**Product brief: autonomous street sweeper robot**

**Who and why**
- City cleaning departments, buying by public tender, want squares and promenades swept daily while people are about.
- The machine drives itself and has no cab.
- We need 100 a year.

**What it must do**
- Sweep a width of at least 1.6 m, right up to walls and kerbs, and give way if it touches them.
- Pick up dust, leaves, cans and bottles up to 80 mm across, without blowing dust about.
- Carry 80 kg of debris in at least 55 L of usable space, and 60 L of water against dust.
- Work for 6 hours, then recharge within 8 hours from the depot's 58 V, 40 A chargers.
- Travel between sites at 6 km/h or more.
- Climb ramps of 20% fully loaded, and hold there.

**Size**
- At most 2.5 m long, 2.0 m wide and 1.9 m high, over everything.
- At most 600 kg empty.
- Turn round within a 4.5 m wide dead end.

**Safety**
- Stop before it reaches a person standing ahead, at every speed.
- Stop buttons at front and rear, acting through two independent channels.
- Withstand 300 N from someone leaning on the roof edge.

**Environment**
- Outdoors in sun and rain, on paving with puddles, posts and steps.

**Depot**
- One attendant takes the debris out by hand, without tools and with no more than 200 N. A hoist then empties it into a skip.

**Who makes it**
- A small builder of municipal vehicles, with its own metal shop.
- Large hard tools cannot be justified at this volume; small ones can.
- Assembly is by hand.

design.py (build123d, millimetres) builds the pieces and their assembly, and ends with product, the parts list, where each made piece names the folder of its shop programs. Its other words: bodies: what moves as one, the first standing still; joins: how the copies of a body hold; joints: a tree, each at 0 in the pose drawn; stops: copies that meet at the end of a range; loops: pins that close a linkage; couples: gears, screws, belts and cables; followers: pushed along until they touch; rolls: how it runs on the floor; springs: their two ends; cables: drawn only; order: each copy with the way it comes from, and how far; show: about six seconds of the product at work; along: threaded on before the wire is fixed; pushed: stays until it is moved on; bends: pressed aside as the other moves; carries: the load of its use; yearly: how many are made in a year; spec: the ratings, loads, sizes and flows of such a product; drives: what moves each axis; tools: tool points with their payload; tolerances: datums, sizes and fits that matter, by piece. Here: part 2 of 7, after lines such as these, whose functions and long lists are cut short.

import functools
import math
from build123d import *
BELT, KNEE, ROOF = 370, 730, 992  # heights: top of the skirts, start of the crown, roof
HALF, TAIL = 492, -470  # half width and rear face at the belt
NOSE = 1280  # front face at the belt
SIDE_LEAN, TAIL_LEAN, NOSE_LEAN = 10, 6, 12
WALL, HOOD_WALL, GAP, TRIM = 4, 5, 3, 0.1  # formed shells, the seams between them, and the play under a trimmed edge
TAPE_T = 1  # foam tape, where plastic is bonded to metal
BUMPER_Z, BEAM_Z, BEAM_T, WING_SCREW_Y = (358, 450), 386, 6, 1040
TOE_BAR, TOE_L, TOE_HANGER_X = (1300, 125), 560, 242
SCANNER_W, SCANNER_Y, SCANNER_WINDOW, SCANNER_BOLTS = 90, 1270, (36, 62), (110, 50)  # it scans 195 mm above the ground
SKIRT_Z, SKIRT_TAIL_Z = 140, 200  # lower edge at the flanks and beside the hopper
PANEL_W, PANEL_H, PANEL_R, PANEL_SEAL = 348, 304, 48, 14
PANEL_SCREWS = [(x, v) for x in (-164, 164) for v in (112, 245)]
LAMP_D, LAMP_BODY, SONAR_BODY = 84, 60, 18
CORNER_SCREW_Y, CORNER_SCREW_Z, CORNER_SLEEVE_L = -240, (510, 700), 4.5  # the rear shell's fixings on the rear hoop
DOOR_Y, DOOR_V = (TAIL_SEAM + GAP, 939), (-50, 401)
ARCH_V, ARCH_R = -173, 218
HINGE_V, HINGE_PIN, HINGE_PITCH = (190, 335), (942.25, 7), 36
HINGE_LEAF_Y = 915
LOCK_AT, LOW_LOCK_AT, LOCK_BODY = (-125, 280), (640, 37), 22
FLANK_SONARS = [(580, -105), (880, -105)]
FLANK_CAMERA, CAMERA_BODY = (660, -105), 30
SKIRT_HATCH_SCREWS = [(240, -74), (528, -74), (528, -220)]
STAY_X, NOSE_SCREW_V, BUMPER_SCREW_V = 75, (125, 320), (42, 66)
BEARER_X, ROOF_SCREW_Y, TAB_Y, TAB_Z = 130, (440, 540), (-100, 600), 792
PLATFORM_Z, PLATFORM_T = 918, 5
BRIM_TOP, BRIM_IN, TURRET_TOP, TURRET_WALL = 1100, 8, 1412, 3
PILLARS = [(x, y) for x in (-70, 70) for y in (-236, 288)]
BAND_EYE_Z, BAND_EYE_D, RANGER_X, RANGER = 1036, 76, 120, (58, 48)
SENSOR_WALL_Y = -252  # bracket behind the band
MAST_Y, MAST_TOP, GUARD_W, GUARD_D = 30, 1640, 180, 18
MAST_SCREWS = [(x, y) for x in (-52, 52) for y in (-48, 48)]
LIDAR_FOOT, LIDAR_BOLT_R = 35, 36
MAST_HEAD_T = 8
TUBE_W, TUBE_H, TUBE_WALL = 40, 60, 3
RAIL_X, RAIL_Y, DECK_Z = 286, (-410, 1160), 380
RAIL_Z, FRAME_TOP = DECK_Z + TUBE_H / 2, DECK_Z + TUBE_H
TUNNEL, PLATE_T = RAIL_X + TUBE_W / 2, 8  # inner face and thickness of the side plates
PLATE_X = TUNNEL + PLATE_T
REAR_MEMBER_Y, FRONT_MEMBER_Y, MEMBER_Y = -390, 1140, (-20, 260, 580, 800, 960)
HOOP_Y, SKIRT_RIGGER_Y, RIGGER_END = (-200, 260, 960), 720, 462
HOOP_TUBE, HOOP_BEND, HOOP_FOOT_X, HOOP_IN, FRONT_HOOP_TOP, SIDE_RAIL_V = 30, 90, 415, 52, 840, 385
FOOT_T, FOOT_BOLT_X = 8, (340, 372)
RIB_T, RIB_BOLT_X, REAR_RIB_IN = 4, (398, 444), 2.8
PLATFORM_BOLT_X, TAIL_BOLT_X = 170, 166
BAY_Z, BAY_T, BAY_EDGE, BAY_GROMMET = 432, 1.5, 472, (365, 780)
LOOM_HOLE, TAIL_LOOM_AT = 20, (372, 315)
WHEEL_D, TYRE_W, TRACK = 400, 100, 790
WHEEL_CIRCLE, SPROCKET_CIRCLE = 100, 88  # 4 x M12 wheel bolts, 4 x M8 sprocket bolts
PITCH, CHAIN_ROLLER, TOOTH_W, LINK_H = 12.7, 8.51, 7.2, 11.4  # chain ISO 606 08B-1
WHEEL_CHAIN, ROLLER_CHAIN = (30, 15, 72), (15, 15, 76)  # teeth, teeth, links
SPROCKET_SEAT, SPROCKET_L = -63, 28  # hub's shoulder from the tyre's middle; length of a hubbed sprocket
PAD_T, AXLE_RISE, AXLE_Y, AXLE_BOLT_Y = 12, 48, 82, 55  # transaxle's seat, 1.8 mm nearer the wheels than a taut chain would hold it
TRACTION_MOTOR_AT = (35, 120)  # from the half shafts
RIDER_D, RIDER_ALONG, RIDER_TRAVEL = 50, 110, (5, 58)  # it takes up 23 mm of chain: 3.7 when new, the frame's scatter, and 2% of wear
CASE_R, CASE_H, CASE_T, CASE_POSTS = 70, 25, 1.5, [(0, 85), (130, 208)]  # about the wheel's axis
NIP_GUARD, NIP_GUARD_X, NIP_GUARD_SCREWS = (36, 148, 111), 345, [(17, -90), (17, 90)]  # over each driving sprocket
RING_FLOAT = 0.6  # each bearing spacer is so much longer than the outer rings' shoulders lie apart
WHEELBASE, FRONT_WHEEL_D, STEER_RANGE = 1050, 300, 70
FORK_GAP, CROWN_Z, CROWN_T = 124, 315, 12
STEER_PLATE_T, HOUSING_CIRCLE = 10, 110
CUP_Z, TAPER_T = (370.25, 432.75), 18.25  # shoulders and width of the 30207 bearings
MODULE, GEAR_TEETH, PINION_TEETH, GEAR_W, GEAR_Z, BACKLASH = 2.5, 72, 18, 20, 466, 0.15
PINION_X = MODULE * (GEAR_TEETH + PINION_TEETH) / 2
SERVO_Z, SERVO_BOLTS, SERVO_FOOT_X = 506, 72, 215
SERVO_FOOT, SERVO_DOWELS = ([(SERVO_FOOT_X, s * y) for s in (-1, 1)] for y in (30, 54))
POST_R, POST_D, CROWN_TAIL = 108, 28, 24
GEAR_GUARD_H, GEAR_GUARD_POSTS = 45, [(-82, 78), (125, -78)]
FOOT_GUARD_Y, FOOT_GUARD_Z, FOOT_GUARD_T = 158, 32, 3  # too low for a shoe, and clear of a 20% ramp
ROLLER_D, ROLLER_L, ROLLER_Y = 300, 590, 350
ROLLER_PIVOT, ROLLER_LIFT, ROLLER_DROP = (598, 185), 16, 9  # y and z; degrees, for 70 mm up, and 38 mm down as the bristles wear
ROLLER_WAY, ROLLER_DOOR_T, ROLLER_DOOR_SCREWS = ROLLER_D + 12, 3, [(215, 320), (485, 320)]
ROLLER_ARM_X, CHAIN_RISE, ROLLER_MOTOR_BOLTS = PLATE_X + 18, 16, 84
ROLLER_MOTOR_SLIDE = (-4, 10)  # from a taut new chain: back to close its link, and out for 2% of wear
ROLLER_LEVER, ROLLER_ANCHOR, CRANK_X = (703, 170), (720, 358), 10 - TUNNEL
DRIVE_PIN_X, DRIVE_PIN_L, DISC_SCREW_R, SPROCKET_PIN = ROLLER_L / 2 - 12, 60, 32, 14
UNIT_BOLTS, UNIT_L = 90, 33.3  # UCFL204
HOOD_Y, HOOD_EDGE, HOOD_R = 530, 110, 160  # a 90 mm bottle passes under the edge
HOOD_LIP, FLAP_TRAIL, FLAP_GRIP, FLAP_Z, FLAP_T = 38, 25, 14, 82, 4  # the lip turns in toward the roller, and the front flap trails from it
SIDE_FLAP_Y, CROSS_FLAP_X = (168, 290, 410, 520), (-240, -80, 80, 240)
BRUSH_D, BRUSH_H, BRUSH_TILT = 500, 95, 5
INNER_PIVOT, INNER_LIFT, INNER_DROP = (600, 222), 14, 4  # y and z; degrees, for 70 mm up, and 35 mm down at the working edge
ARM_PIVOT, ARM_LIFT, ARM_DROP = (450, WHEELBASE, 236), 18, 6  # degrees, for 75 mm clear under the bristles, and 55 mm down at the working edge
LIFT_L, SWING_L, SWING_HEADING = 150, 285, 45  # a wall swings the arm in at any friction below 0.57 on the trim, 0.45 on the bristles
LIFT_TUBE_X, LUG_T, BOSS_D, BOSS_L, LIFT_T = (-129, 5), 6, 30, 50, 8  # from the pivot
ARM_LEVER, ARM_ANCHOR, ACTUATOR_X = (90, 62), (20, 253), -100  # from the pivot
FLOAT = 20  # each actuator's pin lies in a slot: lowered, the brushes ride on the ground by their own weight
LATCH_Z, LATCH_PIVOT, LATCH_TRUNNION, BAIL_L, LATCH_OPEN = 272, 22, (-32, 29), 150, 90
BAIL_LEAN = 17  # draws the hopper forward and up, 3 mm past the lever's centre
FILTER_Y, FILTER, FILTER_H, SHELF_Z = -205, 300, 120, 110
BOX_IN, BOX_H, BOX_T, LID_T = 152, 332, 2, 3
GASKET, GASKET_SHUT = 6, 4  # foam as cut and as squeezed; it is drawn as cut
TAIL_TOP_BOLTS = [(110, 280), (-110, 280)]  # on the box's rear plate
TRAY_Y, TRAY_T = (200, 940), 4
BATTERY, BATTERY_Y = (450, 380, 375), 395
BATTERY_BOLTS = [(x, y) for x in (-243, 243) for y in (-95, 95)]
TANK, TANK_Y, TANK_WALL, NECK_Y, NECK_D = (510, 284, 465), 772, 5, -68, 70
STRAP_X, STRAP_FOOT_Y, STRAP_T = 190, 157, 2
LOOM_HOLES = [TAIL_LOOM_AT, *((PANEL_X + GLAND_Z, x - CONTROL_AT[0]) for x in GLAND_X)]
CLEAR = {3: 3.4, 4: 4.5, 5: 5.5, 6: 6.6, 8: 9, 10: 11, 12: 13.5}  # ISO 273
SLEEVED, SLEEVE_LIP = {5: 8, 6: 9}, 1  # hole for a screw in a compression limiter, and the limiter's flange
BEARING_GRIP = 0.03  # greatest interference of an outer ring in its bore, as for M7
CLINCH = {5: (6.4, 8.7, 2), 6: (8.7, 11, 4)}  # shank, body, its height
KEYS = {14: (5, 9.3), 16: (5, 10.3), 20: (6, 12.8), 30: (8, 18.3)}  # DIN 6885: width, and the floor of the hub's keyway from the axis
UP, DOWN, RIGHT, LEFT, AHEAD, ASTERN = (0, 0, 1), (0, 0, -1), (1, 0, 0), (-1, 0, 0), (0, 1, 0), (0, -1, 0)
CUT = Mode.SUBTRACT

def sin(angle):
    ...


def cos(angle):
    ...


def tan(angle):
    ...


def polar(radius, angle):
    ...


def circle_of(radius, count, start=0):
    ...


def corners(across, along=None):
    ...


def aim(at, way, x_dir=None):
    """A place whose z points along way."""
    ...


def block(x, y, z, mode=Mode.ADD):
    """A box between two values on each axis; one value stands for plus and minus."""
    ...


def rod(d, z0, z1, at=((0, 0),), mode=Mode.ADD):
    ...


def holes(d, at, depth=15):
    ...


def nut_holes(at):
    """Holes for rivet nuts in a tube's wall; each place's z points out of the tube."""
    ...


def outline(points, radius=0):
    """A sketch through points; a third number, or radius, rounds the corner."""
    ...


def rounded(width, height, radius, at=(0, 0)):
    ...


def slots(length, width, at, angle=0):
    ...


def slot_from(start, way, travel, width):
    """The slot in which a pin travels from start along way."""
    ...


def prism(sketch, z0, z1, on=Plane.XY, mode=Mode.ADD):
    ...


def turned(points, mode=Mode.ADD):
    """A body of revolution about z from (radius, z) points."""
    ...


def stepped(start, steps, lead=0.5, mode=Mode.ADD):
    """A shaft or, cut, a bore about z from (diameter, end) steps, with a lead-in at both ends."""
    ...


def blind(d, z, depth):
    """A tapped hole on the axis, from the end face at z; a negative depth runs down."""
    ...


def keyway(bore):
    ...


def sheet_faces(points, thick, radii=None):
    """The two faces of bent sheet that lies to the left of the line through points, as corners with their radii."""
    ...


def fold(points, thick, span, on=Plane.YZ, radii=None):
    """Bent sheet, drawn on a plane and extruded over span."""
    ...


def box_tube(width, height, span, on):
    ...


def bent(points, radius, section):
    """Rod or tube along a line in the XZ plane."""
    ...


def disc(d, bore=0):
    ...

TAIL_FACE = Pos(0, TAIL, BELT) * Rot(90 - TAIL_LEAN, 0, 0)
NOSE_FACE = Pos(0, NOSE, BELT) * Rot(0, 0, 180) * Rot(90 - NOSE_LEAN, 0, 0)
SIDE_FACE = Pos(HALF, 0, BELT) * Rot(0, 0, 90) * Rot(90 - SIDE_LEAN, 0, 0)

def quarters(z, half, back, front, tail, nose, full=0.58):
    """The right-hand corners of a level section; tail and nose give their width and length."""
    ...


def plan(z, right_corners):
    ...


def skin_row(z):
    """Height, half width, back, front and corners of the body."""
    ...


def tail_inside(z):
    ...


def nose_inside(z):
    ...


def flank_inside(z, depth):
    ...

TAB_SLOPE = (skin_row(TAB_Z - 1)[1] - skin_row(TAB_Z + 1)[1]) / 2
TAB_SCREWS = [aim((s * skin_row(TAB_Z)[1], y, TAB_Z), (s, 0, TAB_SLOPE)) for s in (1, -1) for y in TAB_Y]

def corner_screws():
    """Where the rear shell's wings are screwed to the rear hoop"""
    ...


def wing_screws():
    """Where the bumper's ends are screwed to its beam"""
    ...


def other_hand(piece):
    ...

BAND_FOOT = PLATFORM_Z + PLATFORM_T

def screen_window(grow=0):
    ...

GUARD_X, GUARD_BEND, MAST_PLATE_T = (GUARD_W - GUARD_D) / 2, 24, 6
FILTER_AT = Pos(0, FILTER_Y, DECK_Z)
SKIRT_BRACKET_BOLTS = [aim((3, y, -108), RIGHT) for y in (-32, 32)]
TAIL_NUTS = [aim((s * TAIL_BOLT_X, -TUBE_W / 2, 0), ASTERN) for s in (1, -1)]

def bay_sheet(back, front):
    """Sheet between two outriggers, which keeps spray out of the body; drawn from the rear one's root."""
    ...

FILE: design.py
def make_rear_bay_floor():
    with BuildPart() as floor:
        bay_sheet(HOOP_Y[1], SKIRT_RIGGER_Y)
    return floor.part


def make_control_bay_floor():
    """Under the control box; it is fitted turned over."""
    with BuildPart() as floor:
        bay_sheet(HOOP_Y[1], SKIRT_RIGGER_Y)
        holes(LOOM_HOLE, [(x - TUNNEL, y - HOOP_Y[1]) for x, y in LOOM_HOLES])
    return floor.part


def make_front_bay_floor():
    with BuildPart() as floor:
        bay_sheet(SKIRT_RIGGER_Y, HOOP_Y[2])
        holes(40, [(BAY_GROMMET[0] - TUNNEL, BAY_GROMMET[1] - SKIRT_RIGGER_Y)])
    return floor.part


def make_bumper_beam():
    """Backs the bumper and its contact edge all round the nose; drawn about the middle of the front member's face."""
    z, half, back, front, tail, nose = skin_row(BEAM_Z + BEAM_T)
    inside = lambda d: Pos(0, -RAIL_Y[1]) * plan(0, quarters(z, half - d, back, front - d, tail, (nose[0] - d, nose[1] - d)))
    lug = ARM_PIVOT[0] + LUG_X[1] + LUG_T
    with BuildPart() as beam:
        with BuildSketch():
            add(inside(WALL + 0.5) - inside(40))
            for s in (1, -1):
                add(outline([(s * 140, 0), (s * 180, 0), (s * 180, 90), (s * 140, 90)]))
                add(rounded(46, 20, 2, (s * STAY_X, front - RAIL_Y[1])), mode=CUT)  # for the nose stays
        extrude(amount=BEAM_T)
        block(lug, (-2000, 1005 - RAIL_Y[1]), 10, CUT)
        block(600, (-2000, HOOP_Y[2] + TUBE_W / 2 - RAIL_Y[1]), 10, CUT)
    return beam.part


def make_bumper_tab():
    """Stands on the beam behind the bumper's end, welded on its inner side; drawn about its screw."""
    seat = Plane(wing_screws()[0] * Pos(0, 0, -WALL - TRIM - BEAM_T))
    foot = (seat.origin.Z - BEAM_Z - BEAM_T) / seat.y_dir.Z
    with BuildPart() as tab:
        prism(outline([(-11, -foot), (11, -foot), (11, 12, 5), (-11, 12, 5)]), 0, BEAM_T)
        holes(6, [(0, 0)])
    return tab.part


def make_toe_hanger():
    """Drawn about the toe bar, with x along the machine; it wraps the front member's lower front corner."""
    face, under, w = RAIL_Y[1] - TOE_BAR[0], DECK_Z - TOE_BAR[1], HOOP_TUBE / 2
    with BuildPart() as hanger:
        prism(outline([(face - 34, under), (face, under, 3), (face, under + 50), (face + 22, under + 50, 8), (w - 6, w), (-w, w, 3), (-w, 6 - w), (-w - 14, 6 - w, 5)]), 0, BEAM_T)
    return hanger.part


def make_toe_bar():
    """Carries a contact edge at ankle height ahead of the front wheel; litter passes under it."""
    with BuildPart() as bar:
        box_tube(HOOP_TUBE, HOOP_TUBE, (-TOE_L / 2, TOE_L / 2), Plane.YZ)
    return bar.part


def make_scanner_shelf():
    with BuildPart() as shelf:
        prism(rounded(SCANNER_BOLTS[0] + 22, SCANNER_W - 12, 6), 0, BEAM_T)
        holes(5, corners(*SCANNER_BOLTS))
    return shelf.part


BAIL_AT = Pos(0, TAIL - LATCH_TRUNNION[1], LATCH_Z + LATCH_TRUNNION[0]) * Rot(-BAIL_LEAN, 0, 0)
BAIL_BAR = (BAIL_AT * Pos(0, 0, BAIL_L)).position


def make_latch_hook():
    """Drawn about the bail's cross bar, with x along the machine; its seat is square to the bail."""
    root, room = RAIL_Y[0] - BAIL_BAR.Y, 3.25
    seat = [(x, -room / cos(BAIL_LEAN) - x * tan(BAIL_LEAN), 2.5) for x in (6, -room)]
    with BuildPart() as hook:
        prism(outline([(root, 3), (root, 50), (6, 50, 3), *seat, (-room, 5), (-14, 2, 3), (-14, -15, 8), (12, -15, 8), (27, 3, 4)]), -4, 4)
    return hook.part


def make_axle_pad():
    with BuildPart() as pad:
        prism(rounded(30, 150, 4), 0, PAD_T)
        holes(10, [(0, s * AXLE_BOLT_Y) for s in (1, -1)])
    return pad.part


def make_tray():
    with BuildPart() as tray:
        prism(rounded(516, TRAY_Y[1] - TRAY_Y[0], 10, (0, sum(TRAY_Y) / 2)), 0, TRAY_T)
        prism(rounded(360, 240, 30, (0, 420)), 0, TRAY_T, mode=CUT)
        holes(10.5, [(x, BATTERY_Y + y) for x, y in BATTERY_BOLTS])
        holes(CLINCH[6][0], [(x, TANK_Y + y) for x, y in corners(2 * STRAP_X, 2 * STRAP_FOOT_Y)])
        holes(50, [(x, y) for x in (-120, 0, 120) for y in (700, 870)])  # drains
    return tray.part


def make_arm_lug():
    """Drawn about the brush arm's pivot, with x along the machine; it wraps the outrigger's lower front corner."""
    face, under = HOOP_Y[2] + TUBE_W / 2 - ARM_PIVOT[1], DECK_Z - ARM_PIVOT[2]
    with BuildPart() as lug:
        prism(outline([(-28, -22, 18), (30, -22, 20), (face + 22, under - 20, 30), (face + 12, under + 45), (face, under + 45), (face, under, 3), (face - 36, under), (face - 36, under - 30, 10)]), 0, LUG_T)
        holes(16.2, [(0, 0)])
    return lug.part


def make_arm_anchor():
    """Drawn about the actuator's upper pin."""
    face, under = HOOP_Y[2] + TUBE_W / 2 - ARM_PIVOT[1] - ARM_ANCHOR[0], DECK_Z - ARM_PIVOT[2] - ARM_ANCHOR[1]
    with BuildPart() as anchor:
        prism(outline([(face, under + 7), (face + 18, under + 7, 5), (-38, -14, 10), (15, -14, 13), (15, 15, 13), (-50, 15, 20), (face, under + 53)]), -4, 4)
        holes(10.2, [(0, 0)])
    return anchor.part


def make_roller_anchor():
    top = DECK_Z - ROLLER_ANCHOR[1]
    with BuildPart() as anchor:
        prism(outline([(-15, top), (-15, -14, 13), (15, -14, 13), (15, top)]), -4, 4)
        holes(10.2, [(0, 0)])
    return anchor.part


def make_inner_lug():
    """Drawn about the inner brushes' pivot, which lies under a cross member's front face."""
    under = DECK_Z - INNER_PIVOT[1]
    with BuildPart() as lug:
        prism(outline([(-22, -20, 16), (22, -20, 16), (22, under + 45, 5), (0, under + 45), (0, under, 3), (-36, under), (-36, 40, 30)]), 0, LUG_T)
        holes(16.2, [(0, 0)])
    return lug.part


# ======== Upper frame and what holds the shells


def hoop_line(top):
    kink = BELT + (HALF - HOOP_IN / cos(SIDE_LEAN) - HOOP_FOOT_X) / tan(SIDE_LEAN)
    leg = [(x, z - FRAME_TOP - FOOT_T) for x, z in ((HOOP_FOOT_X, FRAME_TOP + FOOT_T), (HOOP_FOOT_X, kink), flank_inside(top - HOOP_TUBE / 2, HOOP_IN))]
    return [(-x, z) for x, z in leg] + leg[::-1]


def hoop_section():
    return rounded(HOOP_TUBE, HOOP_TUBE, 2 * TUBE_WALL) - rounded(HOOP_TUBE - 2 * TUBE_WALL, HOOP_TUBE - 2 * TUBE_WALL, TUBE_WALL)


def make_roof_hoop():
    with BuildPart() as hoop:
        bent(hoop_line(PLATFORM_Z), HOOP_BEND, hoop_section())
        nut_holes([(s * PLATFORM_BOLT_X, 0, PLATFORM_Z - FRAME_TOP - FOOT_T) for s in (1, -1)])
    return hoop.part


HINGE_FACE = HOOP_Y[2] - HOOP_TUBE / 2
HINGE_BOLTS = [SIDE_FACE * aim((HINGE_FACE - 2.5, v + s * HINGE_PITCH / 2, -HOOP_IN), LEFT) for v in HINGE_V for s in (-1, 1)]
CROSS_BAR = (HOOP_Y[2] + HOOP_TUBE / 2, FRONT_HOOP_TOP - HOOP_TUBE / 2)  # front face of the front hoop's top


def make_front_hoop():
    foot = FRAME_TOP + FOOT_T
    with BuildPart() as hoop:
        bent(hoop_line(FRONT_HOOP_TOP), HOOP_BEND, hoop_section())
        nut_holes([aim((s * x, HOOP_TUBE / 2, CROSS_BAR[1] - foot), AHEAD) for s in (1, -1) for x in (STAY_X, BEARER_X)])
        nut_holes([aim((s * b.position.X, -HOOP_TUBE / 2, b.position.Z - foot), ASTERN) for s in (1, -1) for b in HINGE_BOLTS])
    return hoop.part


def make_hoop_foot():
    with BuildPart() as foot:
        prism(rounded(122, 40, 4, (-33, 0)), 0, FOOT_T)
        holes(10, [(x - HOOP_FOOT_X, 0) for x in FOOT_BOLT_X] + [(0, 0)])
    return foot.part


def side_rail(bay):
    with BuildPart() as rail:
        box_tube(HOOP_TUBE, HOOP_TUBE, (0, HOOP_Y[bay + 1] - HOOP_Y[bay] - HOOP_TUBE), Plane.YZ)
    return rail.part


def make_rear_side_rail():
    return side_rail(0)


def make_front_side_rail():
    return side_rail(1)


TAB_AT = SIDE_FACE * Pos(0, SIDE_RAIL_V + HOOP_TUBE / 2, -HOOP_IN)


def make_hood_tab():
    screw = TAB_AT.inverse() * Pos(0, -TAB_Y[0]) * TAB_SCREWS[0] * Pos(0, 0, -HOOD_WALL - 0.1)
    _, v, out = screw.position
    lean = tan(math.degrees(math.atan(TAB_SLOPE)) - SIDE_LEAN)
    with BuildPart() as tab:
        fold([(v + 11, out - 11 * lean), (11, out + (v - 11) * lean), (0, 14), (0, -12)], 3, 15)
        holes(CLINCH[6][0], [screw], 6)
    return tab.part


PLATFORM_BOLTS = [(s * PLATFORM_BOLT_X, y) for s in (1, -1) for y in HOOP_Y[:2]]
SENSOR_WALL_BOLTS, BEARER_FOOT_Y = [(-25, -228), (135, -228)], 362
PLATFORM_NUTS = SENSOR_WALL_BOLTS + [(s * BEARER_X, BEARER_FOOT_Y) for s in (1, -1)]


def make_corner_tab():
    """Welded behind the rear hoop, with its flange under the rear shell's wing; drawn about its screw."""
    seat, skew = -CORNER_SLEEVE_L, math.degrees(math.asin(-Plane(corner_screws()[0]).z_dir.Y))
    hoop = lambda z: ((HOOP_Y[0] - HOOP_TUBE / 2 - CORNER_SCREW_Y) / cos(skew) + z * tan(skew), z)
    with BuildPart() as tab:
        fold([hoop(-54), hoop(seat), (-14, seat)], 3, 15, Plane.XZ)
        holes(CLINCH[6][0], [(0, 0)])
    return tab.part


def make_platform():
    with BuildPart() as platform:
        prism(outline([(-306, -303, 175), (306, -303, 175), (306, 378, 150), (-306, 378, 150)]), 0, PLATFORM_T)
        holes(7.5, PLATFORM_BOLTS + PILLARS)
        holes(CLINCH[6][0], PLATFORM_NUTS)
        holes(44, [(0, MAST_Y)])
        prism(slots(240, 90, [(s * 190, MAST_Y) for s in (1, -1)], 90), 0, PLATFORM_T, mode=CUT)  # cable ways
    return platform.part


POST_L = TURRET_TOP - TURRET_WALL - MAST_HEAD_T - BAND_FOOT


def make_mast_post():
    with BuildPart() as post:
        prism(disc(50, 45), 0, POST_L)
    return post.part


def make_mast_head():
    with BuildPart() as head:
        prism(rounded(130, 122, 14), 0, MAST_HEAD_T)
        holes(6, MAST_SCREWS)
        holes(40, [(0, 0)])
        holes(11, circle_of(LIDAR_BOLT_R, 4))
    return head.part


def make_mast_plate():
    with BuildPart() as plate:
        prism(outline([(-92, -18), (-62, -66), (62, -66), (92, -18), (92, 18), (62, 66), (-62, 66), (-92, 18)], 14), 0, MAST_PLATE_T)
        holes(CLEAR[6], MAST_SCREWS)
        holes(CLEAR[5], circle_of(LIDAR_BOLT_R, 4))
        holes(40, [(0, 0)])
    return plate.part


def make_lidar_pedestal():
    with BuildPart() as pedestal:
        stepped(0, [(104, LIDAR_FOOT)], 1)
        stepped(0, [(50, LIDAR_FOOT)], 1, CUT)
        holes(CLEAR[5], circle_of(LIDAR_BOLT_R, 4), 40)
    return pedestal.part


def make_lidar():
    with BuildPart() as lidar:
        turned([(0, -14), (9, -14), (9, 0), (53, 0), (53, 12), (46, 22), (40, 22), (40, 116), (45, 116), (45, 138, 6), (32, 152, 10), (0, 152)])
        rod(5, 0, 12, circle_of(LIDAR_BOLT_R, 4), CUT)
    return lidar.part


def make_lidar_window():
    return make_ring(86, 80, 94)


def make_pillar():
    length = BRIM_TOP - TURRET_WALL - BAND_FOOT
    with BuildPart() as pillar:
        stepped(0, [(16, length)])
        blind(6, 0, 14)
        blind(6, length, -14)
    return pillar.part


def make_sensor_bracket():
    eye = BAND_EYE_Z - BAND_FOOT
    with BuildPart() as bracket:
        fold([(SENSOR_WALL_Y, eye + 32), (SENSOR_WALL_Y, 0), (-216, 0)], 2, (-42, 150))
        prism(rounded(40, 80, 8, (70, 0)), 200, 260, Plane.XZ, CUT)  # clears a pillar
        holes(CAMERA_BODY + 0.5, [aim((x, SENSOR_WALL_Y, z), AHEAD) for x, z in ((0, eye), (RANGER_X, eye + 4))])
        holes(CLEAR[6], SENSOR_WALL_BOLTS)
    return bracket.part


def filter_way():
    return rounded(FILTER + 8, 2 * PANEL_H - 4, 30)


def make_tail_tape():
    with BuildPart() as tape:
        block(210, (82, 330), (0, TAPE_T))
        prism(filter_way(), 0, TAPE_T, mode=CUT)
        holes(SLEEVED[5], PANEL_SCREWS)
    return tape.part


def make_screen_tape():
    with BuildPart() as tape:
        prism(screen_window(12) - screen_window(1), 0, TAPE_T)
    return tape.part


def make_tail_frame():
    """Bonded behind the rear shell's opening, through which its four bolts are driven; drawn about the foot of the tail's face."""
    box, member, top = FILTER_Y + HATCH_AT.position.Y, RAIL_Y[0] - 3, DECK_Z + BOX_H - 4
    line = [(box, top - 59), (box, top), tail_inside(top), tail_inside(FRAME_TOP), (member, FRAME_TOP), (member, RAIL_Z - 14)]
    here = Pos(0, -TAIL, -BELT)
    with BuildPart() as frame:
        fold([(y - TAIL, z - BELT) for y, z in line], 3, 212)
        prism(filter_way(), -62, 5, here * TAIL_FACE, CUT)
        with Locations(here):
            holes(CLINCH[5][0], [TAIL_FACE * Pos(p) for p in PANEL_SCREWS])
            holes(7.5, [Pos(0, REAR_MEMBER_Y, RAIL_Z) * p for p in TAIL_NUTS] + [FILTER_AT * HATCH_AT * Pos(p) for p in TAIL_TOP_BOLTS])
    return frame.part


def make_skirt_bracket():
    with BuildPart() as bracket:
        fold([(42, 0), (0, 0), (0, -124)], 3, 50, Plane.XZ)
        holes(7.5, SKIRT_BRACKET_BOLTS)
    return bracket.part


def make_nose_stay():
    line = [(FRONT_MEMBER_Y - 18, DECK_Z - 4), nose_inside(DECK_Z - 4), nose_inside(KNEE - 12), (CROSS_BAR[0] + 4, 785), (CROSS_BAR[0] + 4, FRONT_HOOP_TOP)]
    with BuildPart() as stay:
        fold([(y - NOSE, z - BELT) for y, z in line], 4, 20)
        with Locations((0, -NOSE, -BELT)):
            holes(CLINCH[6][0], [NOSE_FACE * Pos(0, v) for v in NOSE_SCREW_V + BUMPER_SCREW_V])
            holes(7.5, [(0, FRONT_MEMBER_Y, DECK_Z), aim((0, *CROSS_BAR), AHEAD)])
    return stay.part


def make_hood_bearer():
    top, front = ROOF - HOOD_WALL, CROSS_BAR[0] + 3
    line = [(front, CROSS_BAR[1] - 14), (front, 902), (575, top), (415, top), (385, BAND_FOOT + 3), (BEARER_FOOT_Y - 12, BAND_FOOT + 3)]
    with BuildPart() as bearer:
        fold([(y - BEARER_FOOT_Y, z - BAND_FOOT) for y, z in line], 3, 18)
        with Locations((0, -BEARER_FOOT_Y, -BAND_FOOT)):
            holes(CLINCH[6][0], [(0, y, top) for y in ROOF_SCREW_Y])
            holes(7.5, [(0, BEARER_FOOT_Y, BAND_FOOT), aim((0, *CROSS_BAR), AHEAD)], 8)
    return bearer.part


SKIRT_IN, SKIRT_T = WALL + 0.5, 1.5


@functools.cache
def make_right_side_skirt():
    """Drawn about the belt line over the rear axle."""
    top, foot = flank_inside(DECK_Z, SKIRT_IN), flank_inside(SKIRT_Z - 10, SKIRT_IN)
    line = [(foot[0] - 40, foot[1]), foot, top, (top[0] - 20, DECK_Z)]
    here = Pos(-HALF, 0, -BELT)
    with BuildPart() as skirt:
        fold([(x - HALF, z - BELT) for x, z in line], SKIRT_T, (-DOOR_Y[1], -ARCH_R), Plane.XZ)
        prism(slots(70, 10, [(y, -170) for y in (600, 685)]), -10, 0, here * SIDE_FACE, CUT)  # vents beside the roller's drive
        prism(rounded(ROLLER_WAY, 480, 150, (ROLLER_Y, -300)), -60, 0, here * SIDE_FACE, CUT)  # the roller's way out
        prism(rounded(340, 200, 40, (DOOR_Y[1], -278)), -60, 0, here * SIDE_FACE, CUT)  # room for the raised inner brush
        with Locations(here * SIDE_FACE):
            holes(SONAR_BODY + 0.5, FLANK_SONARS)
            holes(CAMERA_BODY + 0.5, [FLANK_CAMERA])
            holes(CLINCH[6][0], SKIRT_HATCH_SCREWS)
    return skirt.part


def make_left_side_skirt():
    return other_hand(make_right_side_skirt())


def make_skirt_hatch():
    with BuildPart() as hatch:
        prism(outline([(ARCH_R + 4, -54), (546, -54), (546, -238), (ARCH_R + 4, -238)], 8), 0, SKIRT_T)
        holes(7, SKIRT_HATCH_SCREWS)
    return hatch.part


def make_skirt_rib(low=SKIRT_Z + 1):
    """Stands edgewise behind a skirt and hangs it from an outrigger; drawn about the outrigger's root, with y upward."""
    edge, top = SKIRT_IN + SKIRT_T, BAY_Z - 3
    head = [(RIB_BOLT_X[0] + 20, DECK_Z + 8, 15), (RIB_BOLT_X[0] - 14, DECK_Z + 8, 5), (RIB_BOLT_X[0] - 14, top, 5), (RIGGER_END, top, 5)]
    leg = [(RIGGER_END, BELT - 2, 5), flank_inside(BELT - 2, edge), flank_inside(low, edge), (*flank_inside(low, edge + 16), 5)]
    with BuildPart() as rib:
        prism(outline([(x - TUNNEL, z - RAIL_Z, *r) for x, z, *r in head + leg]), -RIB_T / 2, RIB_T / 2)
        prism(slots(15, CLEAR[6], [(x - TUNNEL, 0) for x in RIB_BOLT_X]), -RIB_T, RIB_T, mode=CUT)  # set the skirt flush
    return rib.part


def make_short_rib():
    """Ends above the roller's way out."""
    return make_skirt_rib(ROLLER_D + 8)


def make_hinge_leaf():
    """The door hinge's fixed half, about its pin; the pin lies along y."""
    face = HINGE_FACE - HINGE_PIN[0]
    with BuildPart() as leaf:
        block((face - 2.5, face), 30, (-HINGE_PIN[1] - HOOP_IN - 12, 0))
        prism(disc(10), -30, 30, Plane.XZ)
        block(7, 12.2, 5.5, CUT)
        prism(disc(5), -30, 30, Plane.XZ)
        holes(CLEAR[6], [aim((0, s * HINGE_PITCH / 2, -HINGE_PIN[1] - HOOP_IN), RIGHT) for s in (1, -1)])
    return leaf.part


WING_SCREWS = [(HINGE_LEAF_Y - HINGE_PIN[0], s * HINGE_PITCH / 2) for s in (1, -1)]


def make_hinge_wing():
    inside = -HINGE_PIN[1] - WALL
    with BuildPart() as wing:
        block((-2.75, -0.25), 12, (inside, 0))
        block((-40, -0.25), 30, (inside - 6, inside))
        prism(disc(10), -12, 12, Plane.XZ)
        prism(disc(5.1), -12, 12, Plane.XZ, CUT)
        holes(6, WING_SCREWS, 20)
    return wing.part


def make_keeper():
    """Drawn on the flank's face, from the rear hoop's front."""
    with BuildPart() as keeper:
        fold([(35, -WALL - GASKET_SHUT), (0, -WALL - GASKET_SHUT), (0, -HOOP_IN - 9)], 3, 20, Plane.XZ)
    return keeper.part


def make_cable_clip():
    """It hangs from z = 0, with the cables along y."""
    with BuildPart() as clip:
        block(16, 12, (-2, 0))
        prism(rounded(50, 40, 9, (0, -20)) - rounded(47, 37, 7.5, (0, -20)), -5, 5, Plane.XZ)
    return clip.part


def make_door_pad():
    with BuildPart() as pad:
        prism(rounded(22, 34, 3), 0, GASKET)
    return pad.part


def make_lock_body():
    with BuildPart() as body:
        stepped(-18, [(LOCK_BODY, 0), (28, 4)])
        stepped(-18, [(14.1, 0), (18.2, 4)], 0.3, CUT)
    return body.part


def make_lock_barrel():
    with BuildPart() as barrel:
        stepped(-18.2, [(14, 0.1), (18, 4)], 0.3)
        block(4, 4, (-20.5, -18))
        block(1, 5, (-4, 5), CUT)
        rod(5, -20.5, -9, mode=CUT)
    return barrel.part


def make_lock_cam():
    with BuildPart() as cam:
        fold([(10, -18.2), (-18, -18.2), (-24, -WALL - GASKET_SHUT - 3), (-45, -WALL - GASKET_SHUT - 3)], 2.5, 9, Plane.XZ)
        block(4.03, 4.03, 30, CUT)
    return cam.part


# ======== Traction; apart from the tyres


def pitch_radius(teeth):
    return PITCH / 2 / sin(180 / teeth)


def chain_centres(first, second, links):
    """Distance between the sprockets, and the slant of the runs."""
    slant = 0
    for _ in range(8):
        centres = (links - first * (0.5 + slant / 180) - second * (0.5 - slant / 180)) * PITCH / 2 / cos(slant)
        slant = math.degrees(math.asin((pitch_radius(first) - pitch_radius(second)) / centres))
    return centres, slant


def chain_pins(*wheels):
    """The pins of a chain that runs clockwise round wheels (centre, radius; negative for a rider outside it) from the first one's -x side, and its length in pitches."""
    runs = [math.degrees(math.atan2((b - a).Y, (b - a).X) + math.asin((rb - ra) / (b - a).length)) for (a, ra), (b, rb) in zip(wheels, wheels[1:] + wheels[:1])]
    touch = lambda wheel, heading: wheel[0] + Vector(polar(wheel[1], heading + 90))
    pins, length = [], 0
    for wheel, onward, enters, leaves in zip(wheels + wheels[:1], wheels[1:] + 2 * wheels[:1], [90, *runs], [*runs, 90]):
        step = 2 * math.degrees(math.asin(PITCH / 2 / wheel[1]))
        wrap, run = (enters - leaves) % math.copysign(360, step) / step, (touch(onward, leaves) - touch(wheel, leaves)).length / PITCH
        while (past := len(pins) - length) < wrap + run:
            pins.append(touch(wheel, enters - past * step) if past < wrap else touch(wheel, leaves) + Vector(polar((past - wrap) * PITCH, leaves)))
        length += wrap + run
    return pins[: round(length)], length


CHAIN_LIFT = FRAME_TOP + PAD_T + AXLE_RISE - WHEEL_D / 2
CHAIN_CENTRES, CHAIN_LEAN = math.hypot(AXLE_Y, CHAIN_LIFT), math.degrees(math.atan2(CHAIN_LIFT, AXLE_Y))
WHEEL_R, DRIVE_R = map(pitch_radius, WHEEL_CHAIN[:2])
TIGHT_RUN, SLACK_RUN = (CHAIN_LEAN + s * math.degrees(math.asin((WHEEL_R - DRIVE_R) / CHAIN_CENTRES)) for s in (-1, 1))
RIDER_WAY, RIDER_R = Vector(polar(1, SLACK_RUN + 90)), math.hypot(RIDER_D + LINK_H, PITCH) / 2


def rider_at(push):
    """From the wheel's axis, with the slack run pushed in so far."""
    return Vector(polar(RIDER_ALONG, SLACK_RUN)) + RIDER_WAY * (push - WHEEL_R - RIDER_R)


def wheel_chain(push):
    return chain_pins((Vector(), WHEEL_R), (Vector(CHAIN_CENTRES, 0), DRIVE_R), (rider_at(push).rotate(Axis.Z, -CHAIN_LEAN), -RIDER_R))


def rider_setting():
    """The push that takes up a new chain's slack."""
    low, high = RIDER_TRAVEL
    while high - low > 0.001:
        push = (low + high) / 2
        low, high = (push, high) if wheel_chain(push)[1] < WHEEL_CHAIN[2] else (low, push)
    return low


WHEEL_PINS = wheel_chain(rider_setting())[0]
ROLLER_PINS = chain_pins((Vector(), pitch_radius(ROLLER_CHAIN[0])), (Vector(chain_centres(*ROLLER_CHAIN)[0], 0), pitch_radius(ROLLER_CHAIN[1])))[0]


def make_chain(pins):
    middles = [Location((a + b) / 2, math.degrees(math.atan2((b - a).Y, (b - a).X))) for a, b in zip(pins, pins[1:] + pins[:1])]
    with BuildPart() as chain:
        rod(CHAIN_ROLLER, -3.9, 3.9, pins)  # the pins' riveted ends are left out
        for start, (near, far, height) in enumerate(((3.9, 5.6, LINK_H), (5.6, 7.3, LINK_H - 1))):  # inner and outer plates
            plates = slots(PITCH + height, height, middles[start::2])
            prism(plates, near, far)
            prism(plates, -far, -near)
    return chain.part


def sprocket_teeth(teeth):
    radius, seat = pitch_radius(teeth), CHAIN_ROLLER / 2 + 0.1
    with BuildSketch() as gap:
        Circle(seat)
        add(outline([polar(seat, 122), polar(seat, -122), (6, -8.9), (6, 8.9)]))
    with BuildSketch() as wheel:
        Circle(radius + 2.5)
        with PolarLocations(radius, teeth):
            add(gap.sketch, mode=CUT)
    return wheel.sketch


@functools.cache
def make_sprocket(pinned=False):
    hub = SPROCKET_L - TOOTH_W / 2
    with BuildPart() as sprocket:
        prism(sprocket_teeth(WHEEL_CHAIN[1]), -TOOTH_W / 2, TOOTH_W / 2)
        rod(44, 0, hub)
        stepped(-TOOTH_W / 2, [(20, hub)], mode=CUT)
        if pinned:
            holes(8, [aim((0, 0, SPROCKET_PIN), RIGHT)], 30)
        else:
            keyway(20)
    return sprocket.part


def make_wheel_sprocket():
    with BuildPart() as sprocket:
        prism(sprocket_teeth(WHEEL_CHAIN[0]), -TOOTH_W / 2, TOOTH_W / 2)
        holes(70, [(0, 0)])
        holes(CLEAR[8], circle_of(SPROCKET_CIRCLE / 2, 4, 45))
    return sprocket.part


def make_rider_hub():
    with BuildPart() as hub:
        stepped(0, [(30, CASE_H - 1)])
        holes(10, [(0, 0)], CASE_H)
    return hub.part


def make_chain_rider():
    return make_ring(RIDER_D, 30, CASE_H - 3)


def case_line():
    """The inside of a chain case. It lies 3.5 mm off the chain round the wheel's sprocket, too close for it to leave the teeth."""
    top, front, lean = BAY_Z - 1 - WHEEL_D / 2, 150, 60
    heel, toe = -CASE_R / tan(TIGHT_RUN / 2), CASE_R * tan(lean / 2)
    return [(front, top), (front, (front - toe) * tan(lean) - CASE_R), (toe, -CASE_R), (heel, -CASE_R), (heel + (top + CASE_R) / tan(TIGHT_RUN), top)]


CASE_BENDS = (CASE_T, CASE_R - 2, CASE_R - 2)


def make_chain_case_rim():
    with BuildPart() as rim:
        fold(case_line(), CASE_T, (0, CASE_H - 0.5), Plane.XY, CASE_BENDS)
    return rim.part


def make_chain_case_cover():
    with BuildPart() as cover:
        prism(outline(sheet_faces(case_line(), CASE_T, CASE_BENDS)[1]), 0, CASE_T)
        holes(126, [(0, 0)])  # passes over the hub's flange
        holes(CLEAR[6], CASE_POSTS)
    return cover.part


def make_sprocket_guard():
    """Stands on the mudguard over the driving sprocket; drawn about the foot of its outer face."""
    depth, half, top = NIP_GUARD[0], NIP_GUARD[1] / 2, NIP_GUARD[2]
    with BuildPart() as guard:
        fold([(28, CASE_T), (0, CASE_T), (0, top), (-depth, top)], CASE_T, half - 3, Plane.XZ)
        fold([(-depth, -half), (0, -half), (0, half), (-depth, half)], CASE_T, (3, top - 3), Plane.XY)
        prism(rounded(22, 2 * half + 54, 4, (17, 0)), 0, CASE_T)  # the foot's screws lie beside the chain case's way out
        holes(7, NIP_GUARD_SCREWS)
    return guard.part


AXLE_ROOT = TUNNEL - TRACK / 2
HUB_BEARINGS, HUB_FACE = (-35, 9), 15  # two 6206, 30 x 62 x 16


def make_stub_axle():
    with BuildPart() as axle:
        stepped(AXLE_ROOT - TUBE_W, [(40, AXLE_ROOT + PLATE_T), (50, AXLE_ROOT + PLATE_T + 4), (40, HUB_BEARINGS[0]), (30, 24), (16, 54)], 1.3)
    return axle.part

def make_wheel_hub():
    with BuildPart() as hub:
        stepped(-70, [(69.9, SPROCKET_SEAT), (104, -18), (124, HUB_FACE), (71.9, 29)], 1)
        stepped(-70, [(62 - BEARING_GRIP, HUB_BEARINGS[0] + 16), (55, HUB_BEARINGS[1] - RING_FLOAT), (62 - BEARING_GRIP, 29)], 1, CUT)
        rod(12, HUB_FACE - 22, HUB_FACE, circle_of(WHEEL_CIRCLE / 2, 4), CUT)
        rod(10.2, HUB_FACE - 27, HUB_FACE, circle_of(WHEEL_CIRCLE / 2, 4), CUT)
        rod(8, SPROCKET_SEAT, SPROCKET_SEAT + 16, circle_of(SPROCKET_CIRCLE / 2, 4, 45), CUT)
        rod(6.8, SPROCKET_SEAT, SPROCKET_SEAT + 21, circle_of(SPROCKET_CIRCLE / 2, 4, 45), CUT)
    return hub.part


def tyre(d, seat):
    r, w = d / 2, TYRE_W / 2
    grooves = [p for z in (-22, 0, 22) for p in ((r, z - 3), (r - 6, z - 2), (r - 6, z + 2), (r, z + 3))]
    with BuildPart() as body:
        turned([(seat, 9 - w), (seat + 14, 9 - w), (seat + 24, -w, 10), (r, -w, 16), *grooves, (r, w, 16), (seat + 24, w, 10), (seat + 14, w - 9), (seat, w - 9)])
    return body.part


def make_rear_tyre():
    return tyre(WHEEL_D, 106)


def make_rear_rim():
    w = TYRE_W / 2 - 9
    with BuildPart() as rim:
        turned([(102, -w - 4), (119, -w - 4), (119, -w), (106, -w), (106, w), (119, w), (119, w + 4), (102, w + 4), (102, HUB_FACE + 6, 6), (36, HUB_FACE + 6), (36, HUB_FACE), (102, HUB_FACE)])
        holes(CLEAR[12], circle_of(WHEEL_CIRCLE / 2, 4), 30)
        holes(22, circle_of(80, 8, 22.5), 30)
    return rim.part


def make_transaxle():
    """About its axle, which lies along x. Each half shaft has its own reduction, motor, brake and encoder, and either brake holds the machine on 20%."""
    middle, lean = Vector(TRACTION_MOTOR_AT) / 2, math.degrees(math.atan2(*TRACTION_MOTOR_AT[::-1]))
    motor = Plane.YZ.shift_origin((0, *TRACTION_MOTOR_AT))
    with BuildPart() as case:
        prism(disc(48), -300, 300, Plane.YZ)
        prism(slots(255, 130, [middle], lean), -62, 62, Plane.YZ)
        prism(slots(269, 144, [middle], lean), -6, 6, Plane.YZ)
        prism(disc(84), -100, 100, Plane.YZ)
        for d, x in ((122, 74), (110, 212), (102, 252), (56, 270)):
            prism(disc(d), -x, x, motor)
        for s in (1, -1):
            block((s * 90, s * 150), (15, 65), (160, 192))  # terminal box
            block((s * (RAIL_X - 14), s * (RAIL_X + 14)), 75, (-AXLE_RISE, 14 - AXLE_RISE))
            block((s * (RAIL_X - 14), s * (RAIL_X + 14)), 28, (-AXLE_RISE, 10))
        holes(CLEAR[10], [(*p, -AXLE_RISE) for p in corners(2 * RAIL_X, 2 * AXLE_BOLT_Y)])
        holes(25.1, [aim((s * 300, 0, 0), RIGHT) for s in (1, -1)], 121)
    return case.part


def make_output_shaft(d, shoulder, end, inside):
    """A bought drive's shaft with its tapped end, along z from the mounting face; its key is one with it"""
    width, floor = KEYS[d]
    with BuildPart() as shaft:
        stepped(-inside, [(d + 5, shoulder), (d - 0.02, end)])
        block((0, floor - 0.3), width / 2 - 0.01, (shoulder + 2, end - 2))
        rod(8 if d > 14 else 5, end - 18, end, mode=CUT)
    return shaft.part


# ======== Steering, about the kingpin with heights from the floor

STEER_TOP = FRAME_TOP + STEER_PLATE_T
POST_ANGLE = STEER_RANGE + 3 + math.degrees(math.asin((CROWN_TAIL + POST_D) / 2 / POST_R))
KINGPIN_COLLAR, KINGPIN_NECK = CUP_Z[0] - TAPER_T, CUP_Z[1] + TAPER_T


def make_steering_plate():
    with BuildPart() as plate:
        prism(rounded(480, 200, 12), 0, STEER_PLATE_T)
        holes(88.3, [(0, 0)])
        holes(CLEAR[8], circle_of(HOUSING_CIRCLE / 2, 6, 30))
        holes(8, SERVO_FOOT)
        holes(10, SERVO_DOWELS)
        holes(6, GEAR_GUARD_POSTS)
        holes(80, [(-178, 0)])  # cable way
    return plate.part


def make_stop_post():
    with BuildPart() as post:
        rod(POST_D, 0, FRAME_TOP - CROWN_Z)
    return post.part


def make_kingpin_housing():
    low, high = KINGPIN_COLLAR - 14 - FRAME_TOP, KINGPIN_NECK + 12 - FRAME_TOP
    with BuildPart() as housing:
        stepped(low, [(88, -14), (130, 0), (88, high)], 1)
        stepped(low, [(72 - BEARING_GRIP, CUP_Z[0] - FRAME_TOP), (64, CUP_Z[1] - FRAME_TOP), (72 - BEARING_GRIP, high)], 1, CUT)
        holes(8, circle_of(HOUSING_CIRCLE / 2, 6, 30))
    return housing.part


def make_kingpin():
    steps = [(40, CROWN_Z + CROWN_T), (50, KINGPIN_COLLAR), (35, KINGPIN_NECK - 1), (29.97, GEAR_Z + GEAR_W - 1), (20, GEAR_Z + GEAR_W + 31)]
    with BuildPart() as kingpin:
        stepped(0, [(d, z - CROWN_Z) for d, z in steps], 1.6)
        prism(slots(28, 8, [(0, KINGPIN_NECK + 17 - CROWN_Z)], 90), 11, 20, Plane.YZ, CUT)
    return kingpin.part


def make_fork_crown():
    w, t = FORK_GAP / 2, CROWN_TAIL / 2
    with BuildPart() as crown:
        prism(outline([(-w, 55), (-w, -55), (-t, -55, 12), (-t, -POST_R - 12, 5), (t, -POST_R - 12, 5), (t, -55, 12), (w, -55), (w, 55)]), 0, CROWN_T)
        holes(40.3, [(0, 0)])
    return crown.part


def make_fork_cheek():
    top = CROWN_Z + CROWN_T - 3 - FRONT_WHEEL_D / 2
    with BuildPart() as cheek:
        prism(outline([(-55, top), (-55, top - 30, 20), (-28, -30, 26), (28, -30, 26), (55, top - 30, 20), (55, top)]), 0, 10)
        holes(20.4, [(0, 0)])
    return cheek.part


def make_foot_guard():
    """Wraps the front of the tyre and steers with it, so that it pushes a shoe aside before the nip."""
    half, front = FORK_GAP / 2 + 10, FOOT_GUARD_Y + 10
    side_view = [(front, FOOT_GUARD_Z), (45, FOOT_GUARD_Z, 10), (30, 178, 10), (12, 186, 5), (12, 235, 5), (50, 235, 10), (100, 110, 15), (front, 110)]
    with BuildPart() as guard:
        fold([(-half, 0), (-half, FOOT_GUARD_Y), (half, FOOT_GUARD_Y), (half, 0)], FOOT_GUARD_T, (0, CROWN_Z), Plane.XY, (40, 40))
        prism(outline(side_view), -FORK_GAP, FORK_GAP, Plane.YZ, Mode.INTERSECT)
    return guard.part


def make_front_tyre():
    return tyre(FRONT_WHEEL_D, 92)


def make_front_rim():
    w, seat = TYRE_W / 2 - 9, (47 - BEARING_GRIP / 2) / 2
    half = [(20.5, 36 - RING_FLOAT / 2), (seat, 36 - RING_FLOAT / 2), (seat, 50), (34, 50), (36, 6, 6), (86, 6, 6), (88, w + 4), (105, w + 4), (105, w), (92, w)]  # seats for two 6204
    with BuildPart() as rim:
        turned(half + [(p[0], -p[1], *p[2:]) for p in half[::-1]])
        holes(26, circle_of(61, 6), 30)
    return rim.part


def gear_teeth(teeth):
    """Involute teeth of 20 degrees."""
    pitch = MODULE * teeth / 2
    base, root, tip = pitch * cos(20), pitch - 1.25 * MODULE, pitch + MODULE
    involute = lambda r: math.degrees(math.sqrt((r / base) ** 2 - 1) - math.acos(base / r))
    half = lambda r: math.degrees((math.pi * MODULE / 2 - BACKLASH) / 2 / pitch) + involute(pitch) - involute(max(r, base))
    start = pitch - 0.9 * MODULE
    radii = [start + (tip - start) * k / 6 for k in range(7)]
    foot = min(half(start) + math.degrees(0.4 * MODULE / root), 170 / teeth)
    with BuildLine() as tooth:
        for s in (1, -1):
            Spline([polar(r, s * half(r)) for r in radii])
            TangentArc(polar(root, s * foot), polar(start, s * half(start)), tangent=polar(1, s * (foot - 90)))
        RadiusArc(polar(tip, half(tip)), polar(tip, -half(tip)), tip)
        RadiusArc(polar(root, 360 / teeth - foot), polar(root, foot), root)
    with BuildSketch() as wheel:
        make_face([edge.rotate(Axis.Z, 360 * k / teeth) for k in range(teeth) for edge in tooth.edges()])
    return wheel.sketch


def make_steering_gear():
    low = KINGPIN_NECK - GEAR_Z
    with BuildPart() as gear:
        prism(gear_teeth(GEAR_TEETH), 0, GEAR_W)
        stepped(low, [(50, 2)], 1)
        stepped(low, [(30, GEAR_W)], mode=CUT)
        keyway(30)
    return gear.part


def make_steering_pinion():
    with BuildPart() as pinion:
        prism(gear_teeth(PINION_TEETH), -2, GEAR_W + 2)
        stepped(-2, [(20, GEAR_W + 2)], mode=CUT)
        keyway(20)
    return pinion.part


def guard_tray(back, front, half, depth):
    """Sheet on z = 0 with four flanges folded down."""
    fold([(-half, -depth), (-half, 0), (half, 0), (half, -depth)], 1.5, (back + 3, front - 3))
    fold([(back, -depth), (back, 0), (front, 0), (front, -depth)], 1.5, half - 3, Plane.XZ)


def make_gear_guard():
    with BuildPart() as guard:
        guard_tray(-98, PINION_X + 34, 98, GEAR_GUARD_H - 2)
        holes(42, [(0, 0)])
        holes(54, [(PINION_X, 0)])
        holes(CLEAR[6], GEAR_GUARD_POSTS)
    return guard.part


def make_servo_bracket():
    rise = SERVO_Z - STEER_TOP
    with BuildPart() as bracket:
        fold([(-50, rise - 6), (64, rise - 6), (64, 0), (122, 0)], 6, 68, Plane.XZ)
        holes(60.3, [(0, 0, rise)])
        holes(6, [(*p, rise) for p in corners(SERVO_BOLTS)])
        holes(CLEAR[8], [(x - PINION_X, y) for x, y in SERVO_FOOT])
        holes(10, [(x - PINION_X, y) for x, y in SERVO_DOWELS])  # the dowels set the gears' centres and take the teeth's force
    return bracket.part


def make_steering_servo():
    with BuildPart() as servo:
        prism(rounded(90, 90, 8), -10, 0)
        rod(60, 0, 4)
        rod(80, -88, -10)
        prism(rounded(62, 62, 8), -185, -88)
        rod(56, -212, -185)  # absolute encoder
        block((-46, -30), 14, (-180, -152))
        rod(25.1, -41, 4, mode=CUT)
        holes(CLEAR[6], corners(SERVO_BOLTS), 11)
    return servo.part


# ======== Roller; the arms are drawn about the roller's axis, with x along the machine

ARM_EYE = (ROLLER_PIVOT[0] - ROLLER_Y, ROLLER_PIVOT[1] - ROLLER_D / 2)
CRANK_EYE = Vector(ROLLER_LEVER) - Vector(ROLLER_PIVOT)
IDLER_HUB_X = PLATE_X + 2  # the left side plate alone locates the cross shaft, between this hub and the crank
ROLLER_MOTOR_AT = Rot(0, 0, CHAIN_RISE) * Pos(chain_centres(*ROLLER_CHAIN)[0], 0)
DRIVE_ARM_END = ROLLER_MOTOR_BOLTS / 2 + ROLLER_MOTOR_SLIDE[1] + 12  # ahead of the motor's axis
UNIT_X = ROLLER_ARM_X + PLATE_T
COLLAR_L, DISC_SCREWS = 26, circle_of(DISC_SCREW_R, 2, 90)
GUARD_POST_L, GUARD_POSTS = 75, [Rot(0, 0, CHAIN_RISE) * Pos(x, 0) for x in (110, 300)]


def make_drive_arm():
    back, out = ROLLER_MOTOR_SLIDE
    travel, middle = out - back, ROLLER_MOTOR_AT * Pos((back + out) / 2, 0)
    motor = [(*tuple((ROLLER_MOTOR_AT * Pos(x, y)).position)[:2], 14) for x, y in ((DRIVE_ARM_END, -55), (DRIVE_ARM_END, 58), (-58, 58))]
    with BuildPart() as arm:
        prism(outline([(-64, -34, 25), (64, -34, 40), (ARM_EYE[0] + 20, ARM_EYE[1] - 28, 40), *motor, (60, 38, 60), (-64, 34, 25)]), 0, PLATE_T)
        holes(30, [(0, 0)])
        holes(20.2, [ARM_EYE])
        holes(10, circle_of(UNIT_BOLTS / 2, 2))
        holes(6, GUARD_POSTS)
        prism(slots(62 + travel, 62, [(0, 0)]), 0, PLATE_T, middle, CUT)
        prism(slots(CLEAR[8] + travel, CLEAR[8], corners(ROLLER_MOTOR_BOLTS)), 0, PLATE_T, middle, CUT)  # slide to tension the chain
    return arm.part


def make_idler_arm():
    """It is drawn off its key to change the roller."""
    x, y = ARM_EYE
    with BuildPart() as arm:
        prism(outline([(-64, -34, 25), (64, -34, 40), (x + 30, y - 26, 25), (x + 30, y + 33, 25), (-64, 34, 25)]), 0, PLATE_T)
        holes(30, [(0, 0)])
        holes(40.3, [ARM_EYE])
        holes(10, circle_of(UNIT_BOLTS / 2, 2))
    return arm.part


def make_idler_hub():
    with BuildPart() as hub:
        stepped(0, [(40, COLLAR_L + 2)])
        stepped(0, [(16, COLLAR_L + 2)], mode=CUT)
        keyway(16)
    return hub.part


def make_roller_crank():
    """Drawn about the cross shaft. The actuator pushes on the foot of its slot."""
    x, y, _ = CRANK_EYE
    with BuildPart() as crank:
        prism(outline([(-25, -25, 22), (x + 13, y - 13, 12), (x + 16, y + FLOAT + 12, 12), (-25, 26, 22)]), -PLATE_T / 2, PLATE_T / 2)
        holes(20.4, [(0, 0)])
        prism(slot_from(CRANK_EYE, Vector(ROLLER_ANCHOR) - Vector(ROLLER_LEVER), FLOAT, 10.2), -PLATE_T, PLATE_T, mode=CUT)
    return crank.part


def make_arm_collar():
    with BuildPart() as collar:
        stepped(0, [(40, COLLAR_L)])
        stepped(0, [(20.1, COLLAR_L)], mode=CUT)
        holes(8, [aim((0, 0, 16), RIGHT)], 30)
    return collar.part


CROSS_SHAFT_END, IDLER_KEY_X, COLLAR_PIN_X = -IDLER_HUB_X - COLLAR_L - 1.5, -IDLER_HUB_X - 12, CRANK_X + PLATE_T / 2 + 16


def make_cross_shaft():
    with BuildPart() as shaft:
        stepped(CROSS_SHAFT_END, [(15.97, -IDLER_HUB_X), (20, UNIT_X + 5)], 1)
        holes(8, [aim((0, 0, COLLAR_PIN_X), RIGHT)])
        prism(slots(20, KEYS[16][0], [(0, IDLER_KEY_X)], 90), 5, 9, Plane.YZ, CUT)
        blind(6, CROSS_SHAFT_END, 14)
    return shaft.part


def make_roller_shaft():
    seat = UNIT_X + UNIT_L
    with BuildPart() as shaft:
        stepped(-seat - 2, [(20, seat + SPROCKET_L + 4)], 1)
        holes(8, [aim((0, 0, x), RIGHT) for x in (DRIVE_PIN_X, ROLLER_CHAIN_X + SPROCKET_PIN)])
    return shaft.part


def make_roller():
    """Eight rows of bristles on a core, bored for a 20 mm shaft; each row is one solid"""
    with BuildPart() as roller:
        with BuildSketch() as rows:
            with PolarLocations(0, 8, 22.5):
                add(outline([(40, -7), (ROLLER_D / 2 + 5, -21), (ROLLER_D / 2 + 5, 21), (40, 7)]))
            Circle(ROLLER_D / 2, mode=Mode.INTERSECT)
            Circle(45)
            Circle(10.1, mode=CUT)
        extrude(amount=ROLLER_L / 2, both=True)
        turned([(0, 40 - ROLLER_L / 2), (10, 40 - ROLLER_L / 2), (14, 55 - ROLLER_L / 2), (14, ROLLER_L / 2 - 55), (10, ROLLER_L / 2 - 40), (0, ROLLER_L / 2 - 40)], CUT)  # it bears at its ends only
        block(DRIVE_PIN_L / 2 + 1, 4.05, (DRIVE_PIN_X - 4, ROLLER_L), CUT)  # slides over the shaft's drive pin
        for s in (1, -1):
            rod(5, s * (ROLLER_L / 2 - 14), s * ROLLER_L / 2, DISC_SCREWS, CUT)
    return roller.part


def make_string_disc():
    with BuildPart() as guard:
        prism(disc(170, 21) - slots(DRIVE_PIN_L + 8, 10, [(0, 0)]), 0, 2)
        holes(CLEAR[5], DISC_SCREWS)
    return guard.part


def make_roller_sleeve():
    """Holds the roller on its drive pin, from the idler's bearing."""
    return spacer(26, 20.5, UNIT_X - ROLLER_L / 2)


def make_roller_motor():
    with BuildPart() as motor:
        prism(rounded(104, 104, 12), -70, 0)
        rod(60, 0, 4)
        stepped(-232, [(80, -212), (104, -200), (98, -70)], 2)
        block((44, 66), 22, (-190, -140))
        rod(25.1, -41, 4, mode=CUT)
        rod(8, -18, 0, corners(ROLLER_MOTOR_BOLTS), CUT)
    return motor.part


def make_chain_guard():
    with BuildPart() as guard:
        guard_tray(-64, chain_centres(*ROLLER_CHAIN)[0] + DRIVE_ARM_END, 52, GUARD_POST_L - 3)
        holes(CLEAR[6], [Rot(0, 0, -CHAIN_RISE) * p for p in GUARD_POSTS])
    return guard.part


def strip_with_holes(spots, overhang, top, bottom, thick):
    with BuildPart() as strip:
        prism(outline([(spots[0] - overhang, bottom), (spots[-1] + overhang, bottom), (spots[-1] + overhang, top), (spots[0] - overhang, top)], 3), 0, thick)
        holes(7, [(x, 0) for x in spots])
    return strip.part


def make_side_flap():
    return strip_with_holes(SIDE_FLAP_Y, 12, 11, 4 - FLAP_Z, FLAP_T)


def make_side_flap_strip():
    return strip_with_holes(SIDE_FLAP_Y, 12, 11, -11, 3)


def make_cross_flap():
    return strip_with_holes(CROSS_FLAP_X, 62, 14, 4 - FLAP_Z, FLAP_T)


def make_front_flap():
    """It trails toward the roller, and stones glance off it up into the hood. Litter lifts its fingers rearward; forward they prop on the ground."""
    free = (HOOD_EDGE - FLAP_T * sin(FLAP_TRAIL) - 2) / cos(FLAP_TRAIL)
    with BuildPart() as flap:
        add(strip_with_holes(CROSS_FLAP_X, 62, 14, -FLAP_GRIP - free, FLAP_T))
        prism(slots(2 * free - 10, 2, [(x, -FLAP_GRIP - free) for x in range(-200, 201, 100)], 90), 0, FLAP_T, mode=CUT)
    return flap.part


def make_cross_flap_strip():
    return strip_with_holes(CROSS_FLAP_X, 58, 11, -11, 3)


# ======== Side brushes

BRUSH_RISE = BRUSH_D / 2 * sin(BRUSH_TILT)
BRUSH_AT = Pos(SWING_L, 0, BRUSH_RISE - ARM_PIVOT[2]) * Rot(0, BRUSH_TILT, 0)  # from the swing axis
